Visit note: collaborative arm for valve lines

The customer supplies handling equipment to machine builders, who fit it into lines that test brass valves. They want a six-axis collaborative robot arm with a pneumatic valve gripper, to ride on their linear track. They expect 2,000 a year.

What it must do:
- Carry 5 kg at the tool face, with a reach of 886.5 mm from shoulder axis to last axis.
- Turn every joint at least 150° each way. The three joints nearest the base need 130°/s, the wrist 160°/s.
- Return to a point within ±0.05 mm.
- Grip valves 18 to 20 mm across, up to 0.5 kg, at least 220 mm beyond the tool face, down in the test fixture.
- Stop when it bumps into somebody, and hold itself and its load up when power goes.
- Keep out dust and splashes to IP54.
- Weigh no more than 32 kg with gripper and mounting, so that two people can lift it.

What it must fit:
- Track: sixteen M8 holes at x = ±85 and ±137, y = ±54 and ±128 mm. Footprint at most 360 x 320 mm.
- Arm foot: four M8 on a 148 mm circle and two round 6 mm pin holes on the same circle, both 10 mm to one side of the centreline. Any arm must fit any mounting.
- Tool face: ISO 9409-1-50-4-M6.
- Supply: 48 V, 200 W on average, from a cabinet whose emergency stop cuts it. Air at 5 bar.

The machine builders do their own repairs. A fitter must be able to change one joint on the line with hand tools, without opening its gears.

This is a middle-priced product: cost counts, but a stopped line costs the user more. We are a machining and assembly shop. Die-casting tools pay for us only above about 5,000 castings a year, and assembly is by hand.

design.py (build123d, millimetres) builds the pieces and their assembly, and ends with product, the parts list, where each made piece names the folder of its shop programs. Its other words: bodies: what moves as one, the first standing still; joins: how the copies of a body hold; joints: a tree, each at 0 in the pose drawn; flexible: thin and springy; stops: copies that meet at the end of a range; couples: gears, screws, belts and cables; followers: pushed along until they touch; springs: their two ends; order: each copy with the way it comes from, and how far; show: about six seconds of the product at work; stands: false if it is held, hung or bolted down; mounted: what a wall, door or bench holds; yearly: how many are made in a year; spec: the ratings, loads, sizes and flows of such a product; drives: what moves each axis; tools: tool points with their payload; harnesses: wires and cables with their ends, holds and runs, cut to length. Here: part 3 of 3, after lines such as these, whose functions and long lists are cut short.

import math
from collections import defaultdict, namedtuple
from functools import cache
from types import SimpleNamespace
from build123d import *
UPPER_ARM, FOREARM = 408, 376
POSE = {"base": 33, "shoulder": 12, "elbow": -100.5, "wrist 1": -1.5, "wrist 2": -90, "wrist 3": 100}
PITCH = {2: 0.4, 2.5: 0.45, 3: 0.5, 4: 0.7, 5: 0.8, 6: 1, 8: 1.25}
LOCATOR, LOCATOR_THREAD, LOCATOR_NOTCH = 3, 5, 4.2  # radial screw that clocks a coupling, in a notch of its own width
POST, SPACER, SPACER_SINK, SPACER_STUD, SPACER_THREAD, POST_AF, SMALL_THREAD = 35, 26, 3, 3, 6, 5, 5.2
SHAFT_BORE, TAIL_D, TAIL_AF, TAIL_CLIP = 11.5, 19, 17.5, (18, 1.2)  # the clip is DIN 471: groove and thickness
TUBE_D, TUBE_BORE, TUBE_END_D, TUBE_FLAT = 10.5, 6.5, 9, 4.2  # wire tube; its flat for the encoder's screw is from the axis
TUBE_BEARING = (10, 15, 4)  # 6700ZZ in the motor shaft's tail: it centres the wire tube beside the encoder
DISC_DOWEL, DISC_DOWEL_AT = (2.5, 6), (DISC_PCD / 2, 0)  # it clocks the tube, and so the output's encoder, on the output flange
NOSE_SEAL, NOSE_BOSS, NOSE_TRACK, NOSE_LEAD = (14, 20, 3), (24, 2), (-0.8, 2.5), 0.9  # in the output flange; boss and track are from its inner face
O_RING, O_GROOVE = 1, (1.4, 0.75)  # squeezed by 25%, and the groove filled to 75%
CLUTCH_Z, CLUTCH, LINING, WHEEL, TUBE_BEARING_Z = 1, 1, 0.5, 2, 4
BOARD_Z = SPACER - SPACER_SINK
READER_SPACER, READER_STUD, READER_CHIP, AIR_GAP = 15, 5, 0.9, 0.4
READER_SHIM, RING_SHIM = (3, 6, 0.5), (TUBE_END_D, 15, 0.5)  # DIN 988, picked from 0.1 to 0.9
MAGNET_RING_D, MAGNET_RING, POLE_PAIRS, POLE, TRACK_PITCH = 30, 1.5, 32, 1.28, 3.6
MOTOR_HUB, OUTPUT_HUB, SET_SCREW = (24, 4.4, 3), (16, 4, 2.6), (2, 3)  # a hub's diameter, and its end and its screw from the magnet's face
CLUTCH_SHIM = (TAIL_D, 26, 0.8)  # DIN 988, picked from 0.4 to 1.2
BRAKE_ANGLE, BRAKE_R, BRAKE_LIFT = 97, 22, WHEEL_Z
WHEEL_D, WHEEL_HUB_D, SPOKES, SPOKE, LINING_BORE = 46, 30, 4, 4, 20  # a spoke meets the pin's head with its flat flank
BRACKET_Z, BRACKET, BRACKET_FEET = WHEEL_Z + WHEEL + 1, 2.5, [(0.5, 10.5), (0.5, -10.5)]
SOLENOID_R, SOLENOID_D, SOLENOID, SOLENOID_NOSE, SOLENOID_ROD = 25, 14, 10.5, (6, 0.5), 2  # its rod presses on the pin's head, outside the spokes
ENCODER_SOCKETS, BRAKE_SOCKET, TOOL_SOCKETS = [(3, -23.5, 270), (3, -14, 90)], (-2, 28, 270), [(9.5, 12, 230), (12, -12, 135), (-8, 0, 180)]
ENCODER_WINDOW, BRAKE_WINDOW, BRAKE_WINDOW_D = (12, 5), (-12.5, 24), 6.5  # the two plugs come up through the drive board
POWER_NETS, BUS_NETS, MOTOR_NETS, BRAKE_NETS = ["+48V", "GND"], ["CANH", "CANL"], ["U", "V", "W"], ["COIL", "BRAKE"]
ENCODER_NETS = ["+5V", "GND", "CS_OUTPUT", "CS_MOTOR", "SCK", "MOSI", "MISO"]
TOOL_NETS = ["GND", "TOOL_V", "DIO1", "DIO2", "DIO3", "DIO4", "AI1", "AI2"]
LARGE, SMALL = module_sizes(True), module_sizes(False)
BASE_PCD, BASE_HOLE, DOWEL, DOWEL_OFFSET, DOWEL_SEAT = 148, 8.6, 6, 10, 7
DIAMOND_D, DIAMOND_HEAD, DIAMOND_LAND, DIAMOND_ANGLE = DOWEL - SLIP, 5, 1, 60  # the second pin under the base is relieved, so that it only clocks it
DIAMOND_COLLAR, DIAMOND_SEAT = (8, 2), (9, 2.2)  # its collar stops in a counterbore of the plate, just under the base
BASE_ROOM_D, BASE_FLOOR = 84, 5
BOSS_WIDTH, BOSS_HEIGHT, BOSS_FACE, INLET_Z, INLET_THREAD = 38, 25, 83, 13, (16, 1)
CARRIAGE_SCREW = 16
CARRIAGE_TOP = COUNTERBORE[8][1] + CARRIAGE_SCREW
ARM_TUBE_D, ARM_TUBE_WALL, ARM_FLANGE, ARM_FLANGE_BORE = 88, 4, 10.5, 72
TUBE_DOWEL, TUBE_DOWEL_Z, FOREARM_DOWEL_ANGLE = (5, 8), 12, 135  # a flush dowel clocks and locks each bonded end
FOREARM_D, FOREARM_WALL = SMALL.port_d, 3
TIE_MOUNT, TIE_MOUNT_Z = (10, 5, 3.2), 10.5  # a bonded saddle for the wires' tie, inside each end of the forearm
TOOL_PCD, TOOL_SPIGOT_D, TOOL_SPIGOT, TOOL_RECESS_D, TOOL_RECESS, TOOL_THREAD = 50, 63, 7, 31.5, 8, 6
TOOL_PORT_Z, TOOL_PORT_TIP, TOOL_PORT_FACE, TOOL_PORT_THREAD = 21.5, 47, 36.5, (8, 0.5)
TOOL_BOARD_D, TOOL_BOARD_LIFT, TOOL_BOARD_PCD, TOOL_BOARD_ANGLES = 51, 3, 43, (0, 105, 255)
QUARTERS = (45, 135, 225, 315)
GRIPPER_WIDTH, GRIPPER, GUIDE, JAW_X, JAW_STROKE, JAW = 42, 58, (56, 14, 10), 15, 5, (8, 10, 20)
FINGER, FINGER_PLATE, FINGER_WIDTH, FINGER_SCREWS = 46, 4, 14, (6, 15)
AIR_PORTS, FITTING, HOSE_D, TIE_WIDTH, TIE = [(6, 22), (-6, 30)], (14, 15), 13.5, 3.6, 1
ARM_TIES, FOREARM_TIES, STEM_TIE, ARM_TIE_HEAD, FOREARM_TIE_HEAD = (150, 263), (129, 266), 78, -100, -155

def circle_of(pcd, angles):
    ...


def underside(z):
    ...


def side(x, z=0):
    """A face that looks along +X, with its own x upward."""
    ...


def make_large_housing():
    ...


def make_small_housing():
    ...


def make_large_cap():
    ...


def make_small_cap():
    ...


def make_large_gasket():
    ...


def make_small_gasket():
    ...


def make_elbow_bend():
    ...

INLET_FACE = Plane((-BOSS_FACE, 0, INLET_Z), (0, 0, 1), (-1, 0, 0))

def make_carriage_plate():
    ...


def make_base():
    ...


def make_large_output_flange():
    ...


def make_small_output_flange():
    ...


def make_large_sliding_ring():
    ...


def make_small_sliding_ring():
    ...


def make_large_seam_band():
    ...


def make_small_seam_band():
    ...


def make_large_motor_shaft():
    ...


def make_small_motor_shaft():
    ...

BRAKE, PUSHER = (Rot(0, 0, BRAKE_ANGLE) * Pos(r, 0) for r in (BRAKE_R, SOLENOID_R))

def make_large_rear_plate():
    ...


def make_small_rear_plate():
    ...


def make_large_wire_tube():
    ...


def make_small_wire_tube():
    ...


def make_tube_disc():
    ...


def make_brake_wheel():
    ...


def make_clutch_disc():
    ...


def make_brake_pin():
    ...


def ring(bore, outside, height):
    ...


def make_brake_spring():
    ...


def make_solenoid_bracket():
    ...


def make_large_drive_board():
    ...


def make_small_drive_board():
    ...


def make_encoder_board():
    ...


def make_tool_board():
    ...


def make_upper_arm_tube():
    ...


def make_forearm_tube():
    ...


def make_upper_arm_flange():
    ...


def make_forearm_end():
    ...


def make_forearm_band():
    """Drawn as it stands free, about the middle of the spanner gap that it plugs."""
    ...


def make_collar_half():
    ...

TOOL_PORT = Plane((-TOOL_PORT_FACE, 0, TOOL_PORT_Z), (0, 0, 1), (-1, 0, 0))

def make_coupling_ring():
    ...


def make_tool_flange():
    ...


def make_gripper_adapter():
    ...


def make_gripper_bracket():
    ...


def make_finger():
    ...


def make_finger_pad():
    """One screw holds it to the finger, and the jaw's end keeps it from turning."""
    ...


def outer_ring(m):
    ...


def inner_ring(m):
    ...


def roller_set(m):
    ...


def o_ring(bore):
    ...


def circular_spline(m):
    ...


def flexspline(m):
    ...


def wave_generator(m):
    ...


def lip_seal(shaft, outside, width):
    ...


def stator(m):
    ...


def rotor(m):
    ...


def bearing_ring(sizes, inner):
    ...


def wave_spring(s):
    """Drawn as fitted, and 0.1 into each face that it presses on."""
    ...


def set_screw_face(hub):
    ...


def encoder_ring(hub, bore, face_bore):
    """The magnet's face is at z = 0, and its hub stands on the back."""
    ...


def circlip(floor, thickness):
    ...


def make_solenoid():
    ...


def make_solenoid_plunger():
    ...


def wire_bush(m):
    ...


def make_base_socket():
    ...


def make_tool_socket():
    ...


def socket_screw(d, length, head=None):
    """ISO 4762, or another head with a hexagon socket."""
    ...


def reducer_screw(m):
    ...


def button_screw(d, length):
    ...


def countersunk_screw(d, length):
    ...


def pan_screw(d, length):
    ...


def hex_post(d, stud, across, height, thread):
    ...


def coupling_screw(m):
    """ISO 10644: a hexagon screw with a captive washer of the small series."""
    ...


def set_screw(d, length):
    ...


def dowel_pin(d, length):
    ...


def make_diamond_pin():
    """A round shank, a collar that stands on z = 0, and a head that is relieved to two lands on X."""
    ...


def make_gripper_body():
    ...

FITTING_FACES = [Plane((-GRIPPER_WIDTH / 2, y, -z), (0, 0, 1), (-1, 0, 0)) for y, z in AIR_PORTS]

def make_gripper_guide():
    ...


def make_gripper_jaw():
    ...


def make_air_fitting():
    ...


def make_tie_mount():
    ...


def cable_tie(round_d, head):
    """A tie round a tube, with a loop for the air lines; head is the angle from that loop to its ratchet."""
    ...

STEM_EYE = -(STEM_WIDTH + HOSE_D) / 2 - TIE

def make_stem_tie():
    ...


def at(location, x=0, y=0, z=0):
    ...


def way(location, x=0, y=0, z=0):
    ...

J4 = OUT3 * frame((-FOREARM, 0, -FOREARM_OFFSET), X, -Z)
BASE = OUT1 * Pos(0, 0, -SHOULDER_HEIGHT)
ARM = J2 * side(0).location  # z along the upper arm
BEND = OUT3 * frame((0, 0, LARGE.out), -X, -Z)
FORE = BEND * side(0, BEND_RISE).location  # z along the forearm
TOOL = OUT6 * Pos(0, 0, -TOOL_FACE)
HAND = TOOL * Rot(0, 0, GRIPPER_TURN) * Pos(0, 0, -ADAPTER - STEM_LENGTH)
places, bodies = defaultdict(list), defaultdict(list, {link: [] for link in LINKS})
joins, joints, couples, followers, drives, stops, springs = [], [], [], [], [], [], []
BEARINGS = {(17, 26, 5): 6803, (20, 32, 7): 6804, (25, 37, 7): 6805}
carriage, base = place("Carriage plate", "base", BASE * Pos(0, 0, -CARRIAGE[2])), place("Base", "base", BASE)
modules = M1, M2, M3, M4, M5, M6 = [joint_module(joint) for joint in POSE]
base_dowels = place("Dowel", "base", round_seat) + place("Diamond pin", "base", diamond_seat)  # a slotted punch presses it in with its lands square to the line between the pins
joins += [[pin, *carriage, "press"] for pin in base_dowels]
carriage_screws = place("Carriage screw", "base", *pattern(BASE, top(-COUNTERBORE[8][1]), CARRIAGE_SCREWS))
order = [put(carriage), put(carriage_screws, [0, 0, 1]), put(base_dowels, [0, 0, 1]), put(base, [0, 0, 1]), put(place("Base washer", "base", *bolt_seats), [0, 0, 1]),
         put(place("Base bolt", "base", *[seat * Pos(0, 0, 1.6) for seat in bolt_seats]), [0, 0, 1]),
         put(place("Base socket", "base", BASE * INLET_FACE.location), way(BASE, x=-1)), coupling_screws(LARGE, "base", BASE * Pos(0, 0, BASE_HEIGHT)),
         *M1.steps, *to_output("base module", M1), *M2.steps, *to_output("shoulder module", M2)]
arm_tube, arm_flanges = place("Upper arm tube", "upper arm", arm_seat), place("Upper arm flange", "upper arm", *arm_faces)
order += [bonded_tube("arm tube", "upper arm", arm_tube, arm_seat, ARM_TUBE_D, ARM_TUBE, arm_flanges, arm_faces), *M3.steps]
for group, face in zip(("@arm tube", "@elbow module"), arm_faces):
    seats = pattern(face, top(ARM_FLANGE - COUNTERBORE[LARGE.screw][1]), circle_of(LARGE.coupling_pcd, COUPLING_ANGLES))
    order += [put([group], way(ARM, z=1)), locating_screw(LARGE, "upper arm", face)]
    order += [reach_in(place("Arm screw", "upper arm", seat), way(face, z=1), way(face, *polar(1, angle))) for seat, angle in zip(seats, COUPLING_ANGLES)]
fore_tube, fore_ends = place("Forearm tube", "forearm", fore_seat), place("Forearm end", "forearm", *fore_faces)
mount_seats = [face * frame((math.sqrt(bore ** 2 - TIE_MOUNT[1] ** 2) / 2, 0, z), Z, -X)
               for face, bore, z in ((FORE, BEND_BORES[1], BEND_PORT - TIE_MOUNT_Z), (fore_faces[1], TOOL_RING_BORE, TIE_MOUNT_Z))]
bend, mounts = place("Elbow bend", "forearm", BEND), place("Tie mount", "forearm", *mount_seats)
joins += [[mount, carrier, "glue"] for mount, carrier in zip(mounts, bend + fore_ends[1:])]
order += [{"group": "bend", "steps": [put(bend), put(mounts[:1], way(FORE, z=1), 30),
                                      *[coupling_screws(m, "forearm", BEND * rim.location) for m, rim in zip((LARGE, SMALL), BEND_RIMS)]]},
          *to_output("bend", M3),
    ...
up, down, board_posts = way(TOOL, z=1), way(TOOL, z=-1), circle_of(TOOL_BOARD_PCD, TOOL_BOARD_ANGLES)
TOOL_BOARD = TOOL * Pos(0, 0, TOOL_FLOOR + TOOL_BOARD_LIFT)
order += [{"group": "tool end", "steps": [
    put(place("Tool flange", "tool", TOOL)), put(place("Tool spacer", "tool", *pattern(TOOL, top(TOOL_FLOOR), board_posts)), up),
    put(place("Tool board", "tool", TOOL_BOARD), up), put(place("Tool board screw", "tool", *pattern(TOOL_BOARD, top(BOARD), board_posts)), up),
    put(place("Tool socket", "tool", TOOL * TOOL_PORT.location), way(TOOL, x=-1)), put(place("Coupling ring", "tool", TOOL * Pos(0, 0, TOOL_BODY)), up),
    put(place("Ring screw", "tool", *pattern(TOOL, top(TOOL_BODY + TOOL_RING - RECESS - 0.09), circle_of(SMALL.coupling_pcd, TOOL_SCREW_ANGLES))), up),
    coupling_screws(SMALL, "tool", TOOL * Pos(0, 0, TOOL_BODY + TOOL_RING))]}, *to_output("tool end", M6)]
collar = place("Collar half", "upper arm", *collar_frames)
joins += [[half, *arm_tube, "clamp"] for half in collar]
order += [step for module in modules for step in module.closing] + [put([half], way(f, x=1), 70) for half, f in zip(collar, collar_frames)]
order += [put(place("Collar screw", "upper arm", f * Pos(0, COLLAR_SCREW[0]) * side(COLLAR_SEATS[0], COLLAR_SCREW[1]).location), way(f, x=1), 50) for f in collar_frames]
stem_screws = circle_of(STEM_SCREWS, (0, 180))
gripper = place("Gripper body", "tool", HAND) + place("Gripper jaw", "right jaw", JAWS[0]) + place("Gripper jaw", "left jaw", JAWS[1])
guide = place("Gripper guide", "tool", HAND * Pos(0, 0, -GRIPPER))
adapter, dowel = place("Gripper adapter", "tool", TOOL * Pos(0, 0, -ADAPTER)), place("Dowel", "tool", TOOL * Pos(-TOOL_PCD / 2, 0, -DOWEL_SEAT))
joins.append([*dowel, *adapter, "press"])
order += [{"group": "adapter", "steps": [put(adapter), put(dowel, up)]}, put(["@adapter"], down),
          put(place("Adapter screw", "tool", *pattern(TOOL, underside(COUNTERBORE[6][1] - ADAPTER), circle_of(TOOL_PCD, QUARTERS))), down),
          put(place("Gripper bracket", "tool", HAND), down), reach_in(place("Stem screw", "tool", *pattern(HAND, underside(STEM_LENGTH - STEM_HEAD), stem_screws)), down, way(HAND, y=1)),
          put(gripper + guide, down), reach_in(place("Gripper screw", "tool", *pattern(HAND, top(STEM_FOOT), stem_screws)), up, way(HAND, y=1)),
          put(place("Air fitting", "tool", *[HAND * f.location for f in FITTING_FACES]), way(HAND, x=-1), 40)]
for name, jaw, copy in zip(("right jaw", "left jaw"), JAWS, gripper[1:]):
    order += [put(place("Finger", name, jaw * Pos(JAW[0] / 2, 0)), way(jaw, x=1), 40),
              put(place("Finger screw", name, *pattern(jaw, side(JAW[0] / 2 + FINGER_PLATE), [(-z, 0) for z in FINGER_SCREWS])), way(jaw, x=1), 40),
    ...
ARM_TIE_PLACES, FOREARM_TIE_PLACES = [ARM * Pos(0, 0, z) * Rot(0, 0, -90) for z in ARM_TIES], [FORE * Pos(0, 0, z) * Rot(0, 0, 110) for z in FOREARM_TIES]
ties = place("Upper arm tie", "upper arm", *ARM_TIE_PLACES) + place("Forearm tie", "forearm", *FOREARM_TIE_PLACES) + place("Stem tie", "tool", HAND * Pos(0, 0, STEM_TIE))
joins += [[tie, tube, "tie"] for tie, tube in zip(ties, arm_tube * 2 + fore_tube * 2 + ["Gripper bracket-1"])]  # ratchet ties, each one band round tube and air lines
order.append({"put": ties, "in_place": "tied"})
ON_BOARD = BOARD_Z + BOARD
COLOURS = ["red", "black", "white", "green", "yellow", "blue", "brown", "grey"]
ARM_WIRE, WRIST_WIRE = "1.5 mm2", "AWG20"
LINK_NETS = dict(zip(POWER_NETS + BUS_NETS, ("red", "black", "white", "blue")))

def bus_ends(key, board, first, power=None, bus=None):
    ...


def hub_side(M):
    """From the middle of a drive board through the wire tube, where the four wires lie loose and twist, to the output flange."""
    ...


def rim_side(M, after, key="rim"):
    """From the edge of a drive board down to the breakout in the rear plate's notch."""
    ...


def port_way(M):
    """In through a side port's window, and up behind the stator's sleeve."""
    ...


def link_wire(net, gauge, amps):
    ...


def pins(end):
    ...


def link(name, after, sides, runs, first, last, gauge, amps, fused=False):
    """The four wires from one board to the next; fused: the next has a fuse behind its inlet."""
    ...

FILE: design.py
def module_leads(M):
    m, leads, solenoid, over = M.m, M.J * Rot(0, 0, M.m.lead_angle), M.deck * PUSHER * Pos(0, 0, BRACKET_Z + BRACKET + SOLENOID / 2), M.deck * Pos(0, 0, ON_BOARD)
    (x, y, _), (_, socket_y, _) = ENCODER_SOCKETS
    return [{"name": f"{M.joint} motor", "after": M.stator,
             "runs": [{"via": ["motor", m.motor_wire, *(at(leads, m.lead_notch[0], 0, m.deck + z) for z in (0, BOARD_Z)), "drive"], "dressed": not m.large}],  # clear of the brake wheel
             "ends": {"motor": {"on": M.stator, "by": "lead", "at": at(leads, m.lead_r, 0, m.stack_z + m.stack + m.winding), "out": way(leads, 0.4, 0, 1), "row": way(leads, y=1), "pitch": 3},
                      "drive": {"board": M.board, "ref": "J5", "after": M.board, "out": way(leads, x=1)}},
             "wires": [[net, f"motor.{k}", f"drive.{k}", f"AWG{16 if m.large else 22} silicone {COLOURS[k - 1]}", m.amps] for k, net in enumerate(MOTOR_NETS, 1)]},
            {"name": f"{M.joint} encoder", "after": M.reader, "runs": [["reader", 28, at(over, x, y, 5), at(over, x, (y + socket_y) / 2, 12.5), "drive"]],
             "ends": {"reader": {"board": M.reader, "ref": "J1"}, "drive": {"board": M.board, "ref": "J6", "after": M.board, "keyed": "the lead is the same from both ends"}},
             "wires": [[net, f"reader.{len(ENCODER_NETS) + 1 - k}", f"drive.{k}", f"AWG30 silicone {COLOURS[k - 1]}", 0.15] for k, net in enumerate(ENCODER_NETS, 1)]},
            {"name": f"{M.joint} brake", "after": M.solenoid,
             "runs": [{"via": ["coil", 37, at(over, *BRAKE_WINDOW, 0), at(over, (BRAKE_WINDOW[0] + BRAKE_SOCKET[0]) / 2, 26, 12.5), "drive"], "cover": "sleeve"}],
             "ends": {"coil": {"on": M.solenoid, "by": "lead", "at": at(solenoid, y=SOLENOID_D / 2), "out": way(solenoid, y=1), "row": way(solenoid, x=1), "pitch": 1.3},
                      "drive": {"board": M.board, "ref": "J7", "after": M.board}},
             "wires": [[net, f"coil.{k}", f"drive.{k}", f"AWG28 PTFE {COLOURS[k - 1]}", 0.13] for k, net in enumerate(BRAKE_NETS, 1)]}]


def base_plugs(key, out, mate, **more):
    """One half of the two plug pairs that lie in the base."""
    return {f"{key} {kind}": {"by": by, "at": at(BASE, 0, y, BASE_FLOOR + 6), "row": way(BASE, y=1), "out": way(BASE, x=out), "mates": f"{mate} {kind}", **more}
            for kind, by, y in (("power", "XT60", 22), ("bus", "JST SM 2", -24))}


inlet, tool_port = BASE * INLET_FACE.offset(-8).location, TOOL * TOOL_PORT.offset(-9).location
inlet_side = {"ends": base_plugs("inlet", 1, "base inlet.plug", after="@base module"), "holds": {"fork": {"at": at(BASE, 14, -2, 9.5), "along": way(BASE, 1, -0.2)}},
              "runs": [["flange", 19, "fork", 55, *(at(BASE, *p) for p in ((27, -3, 10), (35, 7, 10), (29, 18, 11))), "inlet power"],
                       {"via": ["fork", 42, at(BASE, 28, -14, 12), "inlet bus"], "cover": "twisted"}]}
tool_side = {"ends": bus_ends("tool", "Tool board-1", 1), "holds": {},
             "runs": [["flange", 62, *(at(TOOL_BOARD, *p) for p in ((-4, 7, 13), (-13, 10, 12), (-18, 2, 11), (-13, -7, 9), (-4, -5, 6))), "tool power"],
                      {"via": ["flange", 62, *(at(TOOL_BOARD, *p) for p in ((5, -9, 14), (14, -11, 13), (19, -2, 13), (13, 6, 12), (4, 4, 11))), "tool bus"], "cover": "twisted"}]}
bend_side = {"ends": {}, "holds": {key: {"tie": mount, "at": at(seat, z=TIE_MOUNT[2] + 2.5), "along": way(FORE, z=1), "after": after}
                                   for key, mount, seat, after in zip(("bend", "wrist"), mounts, mount_seats, ("@bend", mounts[1]))},
             "runs": [{"via": ["flange", 113, at(BEND, 6, 0, 40), "bend", 268, "wrist", 33, at(J4, SMALL.floor - 6, 0, 12), "rim"], "cover": "braid"}]}
air_ends = {f"port {k}": {"on": f"Air fitting-{k}", "by": "fitting", "at": at(HAND * face.location, FITTING[1], 0, FITTING[0]), "out": up} for k, face in enumerate(FITTING_FACES, 1)}
tie_holds = {tie: {"by": tie, "at": at(p, (d + HOSE_D) / 2 + TIE), "along": way(p, z=1)} for tie, p, d in zip(ties, ARM_TIE_PLACES + FOREARM_TIE_PLACES, [ARM_TUBE_D] * 2 + [FOREARM_D] * 2)}
harnesses = [
    *[harness for module in modules for harness in module_leads(module)],
    {"name": "base inlet", "after": "Base socket-1", "holds": {"fork": {"at": at(BASE, -38, 0, INLET_Z), "along": way(BASE, x=1)}},
     "runs": [["socket", 38, "fork", 36, "plug power"], {"via": ["fork", 40, "plug bus"], "cover": "twisted"}],
     "ends": {"socket": {"on": "Base socket-1", "by": "lead", "at": at(inlet), "out": way(inlet, z=-1), "pins": {net: at(inlet, *p) for net, p in zip(LINK_NETS, circle_of(5, QUARTERS))}},
              **base_plugs("plug", -1, "base link.inlet", fitted_in_place=True)},
     "wires": [[net, f"socket.{net}", pin, *link_wire(net, ARM_WIRE, LARGE.fuse)] for net, pin in zip(LINK_NETS, pins("plug"))]},
    link("base link", M1.board_bush, [inlet_side, hub_side(M1)], [], "inlet", "hub", ARM_WIRE, LARGE.fuse),
    link("shoulder link", M2.board_bush, [rim_side(M1, "@shoulder module"), hub_side(M2)], [["flange", LARGE.port_wire, *port_way(M1), "rim"]], "rim", "hub", ARM_WIRE, LARGE.fuse),
    link("upper arm link", "@shoulder module", [rim_side(M2, "@shoulder module"), rim_side(M3, "@elbow module", "far")],
         [{"via": ["rim", 400, *port_way(M2)[::-1], at(ARM, z=UPPER_ARM / 2), *port_way(M3), "far"], "cover": "braid"}], "rim", "far", ARM_WIRE, LARGE.fuse),
    link("forearm link", M3.board_bush, [hub_side(M3), rim_side(M4, "@wrist 1 module"), bend_side], [], "hub", "rim", ARM_WIRE, 5.5, True),
    link("wrist 2 link", M4.board_bush, [hub_side(M4), rim_side(M5, "@wrist 2 module")], [["flange", SMALL.port_wire, *port_way(M5), "rim"]], "hub", "rim", WRIST_WIRE, 4, True),
    link("wrist 3 link", M5.board_bush, [hub_side(M5), rim_side(M6, "@wrist 3 module")], [["flange", SMALL.port_wire, *port_way(M6), "rim"]], "hub", "rim", WRIST_WIRE, 3, True),
    link("tool link", M6.board_bush, [hub_side(M6), tool_side], [], "hub", "tool", WRIST_WIRE, 0.5),
    {"name": "tool port", "after": "Tool socket-1", "runs": [["socket", 45, *(at(TOOL_BOARD, *p) for p in ((-21, 6, 7), (-19, 14, 6), (-22, 12, 4.5))), "board"]],
     "ends": {"socket": {"on": "Tool socket-1", "by": "lead", "at": at(tool_port), "out": way(tool_port, z=-1), "row": way(tool_port, y=1), "pitch": 0.8},
              "board": {"board": "Tool board-1", "ref": "J3", "fitted_in_place": True}},
     "wires": [[net, f"socket.{k}", f"board.{k}", f"AWG30 PTFE {colour}", 0.8 if k < 3 else 0.1] for k, (net, colour) in enumerate(zip(TOOL_NETS, COLOURS[1::-1] + COLOURS[2:]), 1)]},
    {"name": "air lines",
     "ends": {"valves": {"on": "Carriage plate-1", "by": "open", "at": [100, 25, CARRIAGE_TOP + 7], "out": [0, -1, 0]}, **air_ends},
     "holds": {**tie_holds, "stem": {"by": ties[4], "at": at(HAND, STEM_EYE, 0, STEM_TIE), "along": up}},
     "runs": [*[{"via": via, "cover": "white spiral"} for via in (
         ["valves", 570, [103, -50, 33], [145, -90, 33], [195, -60, 33], [190, 15, 35], [145, 75, 55], [82, 135, 150], ties[0]], [ties[0], 115, ties[1]],
         [ties[1], 480, [142, 140, 465], [160, 125, 527], [138, 95, 580], [75, 55, 605], ties[2]], [ties[2], 139, ties[3]],
         [ties[3], 655, [-290, 50, 610], [-378, 75, 634], [-461, 95, 629], [-529, 110, 573], [-533, 115, 504], [-480, 112, 446], [-440, 108, 404], "stem"])],
              ["stem", 92, "port 1"], ["stem", 100, "port 2"]],
     "cables": [{"kind": "white PU hose 6x4", "d": 6, "from": "valves", "to": port} for port in air_ends]}]

# ---- Assembly
if __name__ == "__main__":
    def copies(piece, shape):
        return [location * shape for location in places[piece]]

    assembly = Compound(children=[
        *copies("Carriage plate", make_carriage_plate()),  # Carriage plate
        *copies("Base", make_base()),  # Base
        *copies("Large housing", make_large_housing()),  # Large housing
        *copies("Large cap", make_large_cap()),  # Large cap
        *copies("Large gasket", make_large_gasket()),  # Large gasket
        *copies("Large output flange", make_large_output_flange()),  # Large output flange
        *copies("Large sliding ring", make_large_sliding_ring()),  # Large sliding ring
        *copies("Large seam band", make_large_seam_band()),  # Large seam band
        *copies("Large motor shaft", make_large_motor_shaft()),  # Large motor shaft
        *copies("Large rear plate", make_large_rear_plate()),  # Large rear plate
        *copies("Large wire tube", make_large_wire_tube()),  # Large wire tube
        *copies("Large drive board", make_large_drive_board()),  # Large drive board
        *copies("Large outer ring", outer_ring(LARGE)),  # Large outer ring
        *copies("Large inner ring", inner_ring(LARGE)),  # Large inner ring
        *copies("Large roller set", roller_set(LARGE)),  # Large roller set
        *copies("Large circular spline", circular_spline(LARGE)),  # Large circular spline
        *copies("Large flexspline", flexspline(LARGE)),  # Large flexspline
        *copies("Large wave generator", wave_generator(LARGE)),  # Large wave generator
        *copies("Large stator", stator(LARGE)),  # Large stator
        *copies("Large rotor", rotor(LARGE)),  # Large rotor
        *copies("Large output seal", lip_seal(LARGE.spline_d, *LARGE.output_seal)),  # Large output seal
        *copies("Large shaft seal", lip_seal(*LARGE.seal)),  # Large shaft seal
        *copies("Large hat O-ring", o_ring(LARGE.hat_o_ring)),  # Large hat O-ring
        *copies("Large spline O-ring", o_ring(LARGE.spline_o_ring)),  # Large spline O-ring
        *copies("Large bearing spring", wave_spring(LARGE.bearing_spring)),  # Large bearing spring
        *copies("Large coupling screw", coupling_screw(LARGE)),  # Large coupling screw
        *copies("Large flange screw", socket_screw(LARGE.screw, LARGE.screw_lengths[1])),  # Large flange screw
        *copies("Large reducer screw", reducer_screw(LARGE)),  # Large reducer screw
        *copies("Small housing", make_small_housing()),  # Small housing
        *copies("Small cap", make_small_cap()),  # Small cap
        *copies("Small gasket", make_small_gasket()),  # Small gasket
        *copies("Small output flange", make_small_output_flange()),  # Small output flange
        *copies("Small sliding ring", make_small_sliding_ring()),  # Small sliding ring
        *copies("Small seam band", make_small_seam_band()),  # Small seam band
        *copies("Small motor shaft", make_small_motor_shaft()),  # Small motor shaft
        *copies("Small rear plate", make_small_rear_plate()),  # Small rear plate
        *copies("Small wire tube", make_small_wire_tube()),  # Small wire tube
        *copies("Small drive board", make_small_drive_board()),  # Small drive board
        *copies("Small outer ring", outer_ring(SMALL)),  # Small outer ring
        *copies("Small inner ring", inner_ring(SMALL)),  # Small inner ring
        *copies("Small roller set", roller_set(SMALL)),  # Small roller set
        *copies("Small circular spline", circular_spline(SMALL)),  # Small circular spline
        *copies("Small flexspline", flexspline(SMALL)),  # Small flexspline
        *copies("Small wave generator", wave_generator(SMALL)),  # Small wave generator
        *copies("Small stator", stator(SMALL)),  # Small stator
        *copies("Small rotor", rotor(SMALL)),  # Small rotor
        *copies("Small output seal", lip_seal(SMALL.spline_d, *SMALL.output_seal)),  # Small output seal
        *copies("Small shaft seal", lip_seal(*SMALL.seal)),  # Small shaft seal
        *copies("Small hat O-ring", o_ring(SMALL.hat_o_ring)),  # Small hat O-ring
        *copies("Small spline O-ring", o_ring(SMALL.spline_o_ring)),  # Small spline O-ring
        *copies("Small bearing spring", wave_spring(SMALL.bearing_spring)),  # Small bearing spring
        *copies("Small coupling screw", coupling_screw(SMALL)),  # Small coupling screw
        *copies("Small flange screw", socket_screw(SMALL.screw, SMALL.screw_lengths[1])),  # Small flange screw
        *copies("Small reducer screw", reducer_screw(SMALL)),  # Small reducer screw
        *copies("Tube disc", make_tube_disc()),  # Tube disc
        *copies("Brake wheel", make_brake_wheel()),  # Brake wheel
        *copies("Clutch disc", make_clutch_disc()),  # Clutch disc
        *copies("Brake pin", make_brake_pin()),  # Brake pin
        *copies("Brake spring", make_brake_spring()),  # Brake spring
        *copies("Solenoid bracket", make_solenoid_bracket()),  # Solenoid bracket
        *copies("Encoder board", make_encoder_board()),  # Encoder board
        *copies("Upper arm tube", make_upper_arm_tube()),  # Upper arm tube
        *copies("Upper arm flange", make_upper_arm_flange()),  # Upper arm flange
        *copies("Collar half", make_collar_half()),  # Collar half
        *copies("Elbow bend", make_elbow_bend()),  # Elbow bend
        *copies("Forearm tube", make_forearm_tube()),  # Forearm tube
        *copies("Forearm end", make_forearm_end()),  # Forearm end
        *copies("Forearm band", make_forearm_band()),  # Forearm band
        *copies("Coupling ring", make_coupling_ring()),  # Coupling ring
        *copies("Tool flange", make_tool_flange()),  # Tool flange
        *copies("Tool board", make_tool_board()),  # Tool board
        *copies("Gripper adapter", make_gripper_adapter()),  # Gripper adapter
        *copies("Gripper bracket", make_gripper_bracket()),  # Gripper bracket
        *copies("Finger", make_finger()),  # Finger
        *copies("Finger pad", make_finger_pad()),  # Finger pad
        *copies("Solenoid", make_solenoid()),  # Solenoid
        *copies("Solenoid plunger", make_solenoid_plunger()),  # Solenoid plunger
        *copies("Wire bush", wire_bush(SMALL)),  # Wire bush
        *copies("Wide wire bush", wire_bush(LARGE)),  # Wide wire bush
        *copies("Base socket", make_base_socket()),  # Base socket
        *copies("Tool socket", make_tool_socket()),  # Tool socket
        *copies("Gripper body", make_gripper_body()),  # Gripper body
        *copies("Gripper guide", make_gripper_guide()),  # Gripper guide
        *copies("Gripper jaw", make_gripper_jaw()),  # Gripper jaw
        *copies("Air fitting", make_air_fitting()),  # Air fitting
        *copies("Bearing 6803 inner", bearing_ring(SMALL.front_bearing, inner=True)),  # Bearing 6803 inner
        *copies("Bearing 6803 outer", bearing_ring(SMALL.front_bearing, inner=False)),  # Bearing 6803 outer
        *copies("Bearing 6804 inner", bearing_ring(SMALL.rear_bearing, inner=True)),  # Bearing 6804 inner
        *copies("Bearing 6804 outer", bearing_ring(SMALL.rear_bearing, inner=False)),  # Bearing 6804 outer
        *copies("Bearing 6805 inner", bearing_ring(LARGE.front_bearing, inner=True)),  # Bearing 6805 inner
        *copies("Bearing 6805 outer", bearing_ring(LARGE.front_bearing, inner=False)),  # Bearing 6805 outer
        *copies("Bearing 6700 inner", bearing_ring(TUBE_BEARING, inner=True)),  # Bearing 6700 inner
        *copies("Bearing 6700 outer", bearing_ring(TUBE_BEARING, inner=False)),  # Bearing 6700 outer
        *copies("Circlip 19", circlip(*TAIL_CLIP)),  # Circlip 19
        *copies("Circlip 22", circlip(*LARGE.cam_clip)),  # Circlip 22
        *copies("Circlip 16", circlip(*SMALL.cam_clip)),  # Circlip 16
        *copies("Large clutch spring", wave_spring(LARGE.clutch_spring)),  # Large clutch spring
        *copies("Small clutch spring", wave_spring(SMALL.clutch_spring)),  # Small clutch spring
        *copies("Clutch lining", ring(LINING_BORE, WHEEL_HUB_D, LINING)),  # Clutch lining
        *copies("Clutch shim", ring(*CLUTCH_SHIM)),  # Clutch shim
        *copies("Reader shim", ring(*READER_SHIM)),  # Reader shim
        *copies("Ring shim", ring(*RING_SHIM)),  # Ring shim
        *copies("Nose seal", lip_seal(*NOSE_SEAL)),  # Nose seal
        *copies("Disc dowel", dowel_pin(*DISC_DOWEL)),  # Disc dowel
        *copies("Motor encoder ring", encoder_ring(MOTOR_HUB, TAIL_D, SHAFT_BORE)),  # Motor encoder ring
        *copies("Output encoder ring", encoder_ring(OUTPUT_HUB, TUBE_END_D, TUBE_END_D)),  # Output encoder ring
        *copies("Hub screw", set_screw(*SET_SCREW)),  # Hub screw
        *copies("Cap post", hex_post(3, 6, POST_AF, POST, 8)),  # Cap post
        *copies("Board spacer", hex_post(3, 10, POST_AF, SPACER, 8)),  # Board spacer
        *copies("Encoder spacer", hex_post(2.5, READER_STUD, POST_AF, READER_SPACER, 6)),  # Encoder spacer
        *copies("Tool spacer", ring(2.7, 5, TOOL_BOARD_LIFT)),  # Tool spacer
        *copies("Tie mount", make_tie_mount()),  # Tie mount
        *copies("Upper arm tie", cable_tie(ARM_TUBE_D, ARM_TIE_HEAD)),  # Upper arm tie
        *copies("Forearm tie", cable_tie(FOREARM_D, FOREARM_TIE_HEAD)),  # Forearm tie
        *copies("Stem tie", make_stem_tie()),  # Stem tie
        *copies("Base bolt", socket_screw(8, 30)),  # Base bolt
        *copies("Base washer", ring(8.4, 16, 1.6)),  # Base washer
        *copies("Dowel", dowel_pin(DOWEL, 12)),  # Dowel
        *copies("Diamond pin", make_diamond_pin()),  # Diamond pin
        *copies("Tube dowel", dowel_pin(*TUBE_DOWEL)),  # Tube dowel
        *copies("Carriage screw", socket_screw(8, CARRIAGE_SCREW)),  # Carriage screw
        *copies("Locating screw", button_screw(LOCATOR, 6)),  # Locating screw
        *copies("Base locating screw", button_screw(LOCATOR, 8)),  # Base locating screw
        *copies("Cap screw", socket_screw(3, 10)),  # Cap screw
        *copies("Arm screw", socket_screw(4, 14)),  # Arm screw
        *copies("Collar screw", pan_screw(2.9, 9.5)),  # Collar screw
        *copies("Disc screw", pan_screw(2, 5)),  # Disc screw
        *copies("Bracket screw", socket_screw(2.5, 12)),  # Bracket screw
        *copies("Encoder screw", pan_screw(2.5, 6)),  # Encoder screw
        *copies("Board screw", pan_screw(3, 6)),  # Board screw
        *copies("Tool board screw", pan_screw(2.5, 10)),  # Tool board screw
        *copies("Ring screw", countersunk_screw(3, 12)),  # Ring screw
        *copies("Adapter screw", socket_screw(6, 20)),  # Adapter screw
        *copies("Stem screw", socket_screw(5, 25)),  # Stem screw
        *copies("Gripper screw", socket_screw(5, 16)),  # Gripper screw
        *copies("Finger screw", button_screw(4, 10)),  # Finger screw
        *copies("Pad screw", button_screw(4, 8)),  # Pad screw
    ])


# ---- Product
ORANGE, BLACK, BAR = "#f0741c paint", "black paint", "aluminium 6061-T6"


def thread(male, d, z0, z1, pitch=None, face=Plane.XY, points=((0, 0),)):
    return [{"male": male, "d": d, "pitch": pitch or PITCH[d], "from": at(face.location, *p, z0), "to": at(face.location, *p, z1)} for p in points]


def standoff(d, length, stud, depth):
    return {"bought": f"hexagon spacer M{d} x {length}, male and female, nickel-plated steel", "material": "steel", "finish": "nickel",
            "threads": thread(True, d, 0, -stud) + thread(False, d, length, length - depth)}


def nonius_ring(hub, bore, grams):
    return {"bought": f"magnetic encoder ring {MAGNET_RING_D} mm, absolute nonius {POLE_PAIRS}/{POLE_PAIRS - 1}, on a steel set-screw hub of {bore} mm bore", "material": "steel",
            "finish": "dark grey paint", "grams": grams, "threads": thread(False, SET_SCREW[0], 0, (bore - hub[0]) / 2, face=set_screw_face(hub))}


def shaft_seal(sizes):
    return {"bought": "radial shaft seal {} x {} x {} NBR".format(*sizes), "material": "rubber NBR", "finish": "black rubber"}


def shim(sizes):
    return {"bought": "shim washer DIN 988 {} x {}, picked to suit, {} nominal".format(*sizes), "material": "steel", "finish": "steel"}

def module_pieces(m):
    def gear(large, small):
        return {"bought": f"strain wave reducer, hat type, size {25 if m.large else 14}, {m.ratio}:1, with crossed roller bearing", "material": "steel", "finish": "steel",
                "grams": large if m.large else small}

    def spring(s):
        return {"bought": f"crest-to-crest wave spring {s.outside} x {s.bore} x {s.strip}, two turns, {s.free} high, {s.force} N at {s.fitted}",
                "material": "spring steel", "finish": "blackened steel", "flexible": True}

    motor = f"frameless servo motor {m.stator_d} x {m.stack}, 48 V, {'490 W, 1.5' if m.large else '80 W, 0.25'} N m, three times that at peak, 3100 rpm"
    return {f"{m.name} {name}": piece for name, piece in {
        "outer ring": gear(520, 160), "roller set": gear(45, 9), "circular spline": gear(170, 42), "flexspline": gear(100, 42), "wave generator": gear(180, 34),
        "inner ring": {**gear(380, 95), "threads": thread(False, m.screw, 0, -m.screw - 5, face=underside(m.spline_front + m.spline), points=circle_of(m.spline_pcd, m.spline_angles))},
        "output seal": {**gear(8, 3), "material": "rubber NBR", "finish": "black rubber"},
        "stator": {"bought": motor, "material": "steel", "finish": "copper", "grams": 1440 if m.large else 210},
        "rotor": {"bought": motor, "material": "steel", "finish": "nickel", "grams": 225 if m.large else 40},
        "shaft seal": shaft_seal(m.seal),
        "hat O-ring": {"bought": f"ORING {m.hat_o_ring}x{O_RING}", "material": "rubber NBR"}, "spline O-ring": {"bought": f"ORING {m.spline_o_ring}x{O_RING}", "material": "rubber NBR"},
        "bearing spring": spring(m.bearing_spring), "clutch spring": spring(m.clutch_spring),
        "coupling screw": {"bought": f"hexagon screw with captive washer ISO 10644 M{m.screw} x {m.screw_lengths[0]}, class 10.9", "material": "steel", "finish": "blackened steel",
                           "threads": thread(True, m.screw, 0, m.washer[1] - m.screw_lengths[0])},
        "flange screw": {"bought": f"ISO4762 M{m.screw}x{m.screw_lengths[1]}", "finish": "blackened steel"},
        "reducer screw": {"bought": f"low head socket screw DIN 7984 M{m.screw} x {m.screw_lengths[2]}, class 10.9", "material": "steel", "finish": "blackened steel",
                          "threads": thread(True, m.screw, 0, -m.screw_lengths[2])}}.items()}


MADE = {
    **{f"{size} {name}": stuff for size in ("Large", "Small") for name, stuff in {
        "housing": ("aluminium A380", ORANGE), "cap": ("PC-ABS V0", "black plastic"), "gasket": ("foam", "black foam"), "output flange": (BAR, BLACK),
        "sliding ring": ("acetal (POM)", "black plastic"), "seam band": ("rubber NBR", "black rubber"), "motor shaft": ("steel C45", "blackened steel"),
        "rear plate": (BAR, "aluminium"), "wire tube": ("stainless steel 304", "stainless steel"), "drive board": ("FR4", "green plastic")}.items()},
    "Tube disc": ("stainless steel 303", "stainless steel"), "Brake wheel": ("steel C45", "blackened steel"), "Brake pin": ("steel C45", "blackened steel"),
    "Brake spring": ("spring steel", "steel"), "Solenoid bracket": ("aluminium A380", "aluminium"), "Encoder board": ("FR4", "green plastic"),
    "Base": ("aluminium A356", "black paint"), "Upper arm tube": (BAR, ORANGE), "Upper arm flange": (BAR, ORANGE), "Collar half": ("PC-ABS", "black plastic"),
    "Elbow bend": ("aluminium A356", ORANGE), "Forearm tube": (BAR, ORANGE), "Forearm end": (BAR, ORANGE),
    "Coupling ring": (BAR, BLACK), "Tool flange": (BAR, BLACK), "Tool board": ("FR4", "green plastic"),
    "Gripper adapter": (BAR, "anodised aluminium"), "Gripper bracket": (BAR, "anodised aluminium"), "Finger": (BAR, "anodised aluminium"),
    "Carriage plate": (BAR, "anodised aluminium"), "Clutch disc": ("steel DC01", "blackened steel"), "Forearm band": ("rubber NBR", "black rubber"),
    "Finger pad": (BAR, "anodised aluminium")}
GRIPPER_UNIT = {"bought": "pneumatic parallel gripper cylinder, 20 mm bore, 10 mm stroke, 42 N at 5 bar", "material": "aluminium", "finish": "aluminium"}
SOLENOID_UNIT = {"bought": "push solenoid actuator 14 x 10.5, 12 V 1.5 W held, pulled in at four times that voltage, 2.5 mm stroke", "material": "steel", "finish": "nickel"}
TIE_UNIT = {"material": "PA6", "finish": "white plastic", "flexible": True}

product = {
    "name": "Six-axis collaborative robot arm, 5 kg, with valve gripper",
    "yearly": 2000,
    "pieces": {
        **{name: {"folder": name.lower().replace(" ", "_"), "material": material, "finish": finish} for name, (material, finish) in MADE.items()},
        **module_pieces(LARGE), **module_pieces(SMALL),
        **{f"Bearing {number} {part}": {"bought": f"BEARING {number}"} for number in BEARINGS.values() for part in ("inner", "outer")},
        **{f"Bearing 6700 {part}": {"bought": "ball bearing 6700ZZ, {} x {} x {}".format(*TUBE_BEARING), "material": "steel", "finish": "steel"} for part in ("inner", "outer")},
        **{f"Circlip {d}": {"bought": f"circlip DIN 471 {d} x {clip[1]}", "material": "spring steel", "finish": "blackened steel", "flexible": True}
           for d, clip in ((LARGE.cam_bore, LARGE.cam_clip), (SMALL.cam_bore, SMALL.cam_clip), (TAIL_D, TAIL_CLIP))},
        "Clutch lining": {"bought": f"friction washer {LINING_BORE} x {WHEEL_HUB_D} x {LINING}, resin-bonded lining, friction 0.35 dry", "material": "phenolic laminate", "finish": "brown plastic"},
        "Clutch shim": shim(CLUTCH_SHIM), "Reader shim": shim(READER_SHIM), "Ring shim": shim(RING_SHIM), "Nose seal": shaft_seal(NOSE_SEAL),
        "Solenoid plunger": {**SOLENOID_UNIT, "grams": 1.3},
        "Solenoid": {**SOLENOID_UNIT, "grams": 10, "threads": thread(True, SOLENOID_NOSE[0], 0, 0.2 - BRACKET, SOLENOID_NOSE[1])},
        "Motor encoder ring": nonius_ring(MOTOR_HUB, TAIL_D, 9), "Output encoder ring": nonius_ring(OUTPUT_HUB, TUBE_END_D, 8), "Hub screw": {"bought": "ISO4026 M2x3"},
        **{name: {"bought": f"rubber cable grommet with a tie tongue, for a {TUBE_BORE} mm hole, {m.bush_bore} mm bore", "material": "rubber NBR", "finish": "black rubber"}
           for name, m in (("Wire bush", SMALL), ("Wide wire bush", LARGE))},
        "Cap post": standoff(3, POST, 6, 8), "Board spacer": standoff(3, SPACER, 10, 8), "Encoder spacer": standoff(2.5, READER_SPACER, READER_STUD, 6),
        "Tool spacer": {"bought": "nylon spacer 2.7 x 5 x 3", "material": "PA6", "finish": "white plastic"},
        "Base socket": {"bought": "circular panel socket M16 with leads, 2 power pins 20 A and 2 signal pins, 63 V, IP67", "material": "brass", "finish": "black paint", "grams": 28,
                        "threads": thread(True, INLET_THREAD[0], 0, -8, INLET_THREAD[1])},
        "Tool socket": {"bought": "M8 panel connector, 8 pins, 30 V 1.5 A, IP67", "material": "brass", "finish": "blackened steel", "grams": 6,
                        "threads": thread(True, TOOL_PORT_THREAD[0], 0, -9, TOOL_PORT_THREAD[1])},
        "Gripper guide": {**GRIPPER_UNIT, "material": "steel", "finish": "blackened steel", "grams": 40},
        "Gripper body": {**GRIPPER_UNIT, "grams": 170, "threads": thread(False, 5, 0, -10, points=stem_screws) + [t for f in FITTING_FACES for t in thread(False, 5, 0, -5, face=f)]},
        "Gripper jaw": {**GRIPPER_UNIT, "material": "steel", "finish": "blackened steel", "grams": 16, "threads": thread(False, 4, 0, -JAW[0], face=side(JAW[0] / 2), points=[(-z, 0) for z in FINGER_SCREWS])},
        "Air fitting": {"bought": "elbow speed controller M5 for 6 mm hose", "material": "brass", "finish": "black plastic", "grams": 9, "threads": thread(True, 5, 0, -4)},
        "Tie mount": {"bought": "cable tie saddle {} x {} x {}, for bonding".format(*TIE_MOUNT), "material": "PA6", "finish": "white plastic"},
        "Upper arm tie": {"bought": "cable tie 3.6 x 370", **TIE_UNIT}, "Forearm tie": {"bought": "cable tie 3.6 x 300", **TIE_UNIT}, "Stem tie": {"bought": "cable tie 3.6 x 150", **TIE_UNIT},
        "Base locating screw": {"bought": "ISO7380 M3x8", "finish": "blackened steel"},
        "Base bolt": {"bought": "ISO4762 M8x30", "finish": "zinc steel"}, "Base washer": {"bought": "ISO7089 M8"}, "Dowel": {"bought": "ISO2338 6x12"},
        "Diamond pin": {"bought": f"diamond locating pin, hardened and ground, shank {DOWEL} m6 x {DOWEL_SEAT}, collar {DIAMOND_COLLAR[0]} x {DIAMOND_COLLAR[1]}, head {DIAMOND_D:g} x {DIAMOND_HEAD}",
                        "material": "steel", "finish": "steel"},
        "Tube dowel": {"bought": "ISO2338 5x8", "finish": ORANGE}, "Carriage screw": {"bought": "ISO4762 M8x16"},
        "Locating screw": {"bought": "ISO7380 M3x6", "finish": "blackened steel"}, "Cap screw": {"bought": "ISO4762 M3x10", "finish": "blackened steel"},
        "Arm screw": {"bought": "ISO4762 M4x14", "finish": "blackened steel"}, "Collar screw": {"bought": "TAPPING 2.9x9.5", "finish": "blackened steel"},
        "Disc screw": {"bought": "ISO7045 M2x5"}, "Disc dowel": {"bought": "ISO2338 2.5x6"}, "Bracket screw": {"bought": "ISO4762 M2.5x12"}, "Encoder screw": {"bought": "ISO7045 M2.5x6"},
        "Board screw": {"bought": "ISO7045 M3x6"}, "Tool board screw": {"bought": "ISO7045 M2.5x10"}, "Ring screw": {"bought": "ISO10642 M3x12"},
        "Adapter screw": {"bought": "ISO4762 M6x20"}, "Stem screw": {"bought": "ISO4762 M5x25"}, "Gripper screw": {"bought": "ISO4762 M5x16"}, "Finger screw": {"bought": "ISO7380 M4x10", "finish": "zinc steel"},
        "Pad screw": {"bought": "ISO7380 M4x8", "finish": "zinc steel"}},
    "bodies": bodies, "joins": joins, "joints": joints, "couples": couples, "followers": followers, "drives": drives, "stops": stops, "springs": springs,
    "harnesses": harnesses, "order": order,
    # Stretched out with gripper and 5 kg, the shoulder carries 117 N m. Through a gear of 70% efficiency that takes 1.38 N m of its motor's 1.5.
    # The gear's 83 N m is for full life as the mean over a cycle, so that pose is for part of a cycle only; it stays 90 under the gear's peak.
    "tools": [{"on": "Tool flange-1", "at": at(TOOL), "payload_kg": 5}],
    "show": [{"move": {"shoulder": -11, "elbow": -10, "wrist 1": -18}, "seconds": 1},
             {"move": {"right jaw": JAW_STROKE, "left jaw": JAW_STROKE}, "seconds": 0.3},
             {"move": {"base": -25, "shoulder": -5, "elbow": 15, "wrist 1": 13, "wrist 3": -90}, "seconds": 1.2},
             {"move": {"base": -60, "shoulder": -38, "elbow": 10, "wrist 1": -55, "wrist 2": 20, "wrist 3": -180}, "seconds": 1.6},
             {"move": {"right jaw": 0, "left jaw": 0}, "seconds": 0.3},
             {"move": dict.fromkeys(POSE, 0), "seconds": 1.8},
             {"move": {f"{joint} brake plunger": BRAKE_LIFT for joint in POSE}, "seconds": 0.2}],
    "stands": False, "mounted": carriage + carriage_screws,
    "spec": {"grams": 28500,
             "volts": 48, "watts": 200, "ip": 54, "mates": [["Base-1", f"PCD {BASE_PCD}"], ["Tool flange-1", f"PCD {TOOL_PCD}"]],
             "loads": [{"on": "Tool flange-1", "newtons": 50, "way": [0, 0, -1], "at": at(TOOL)}]},
}
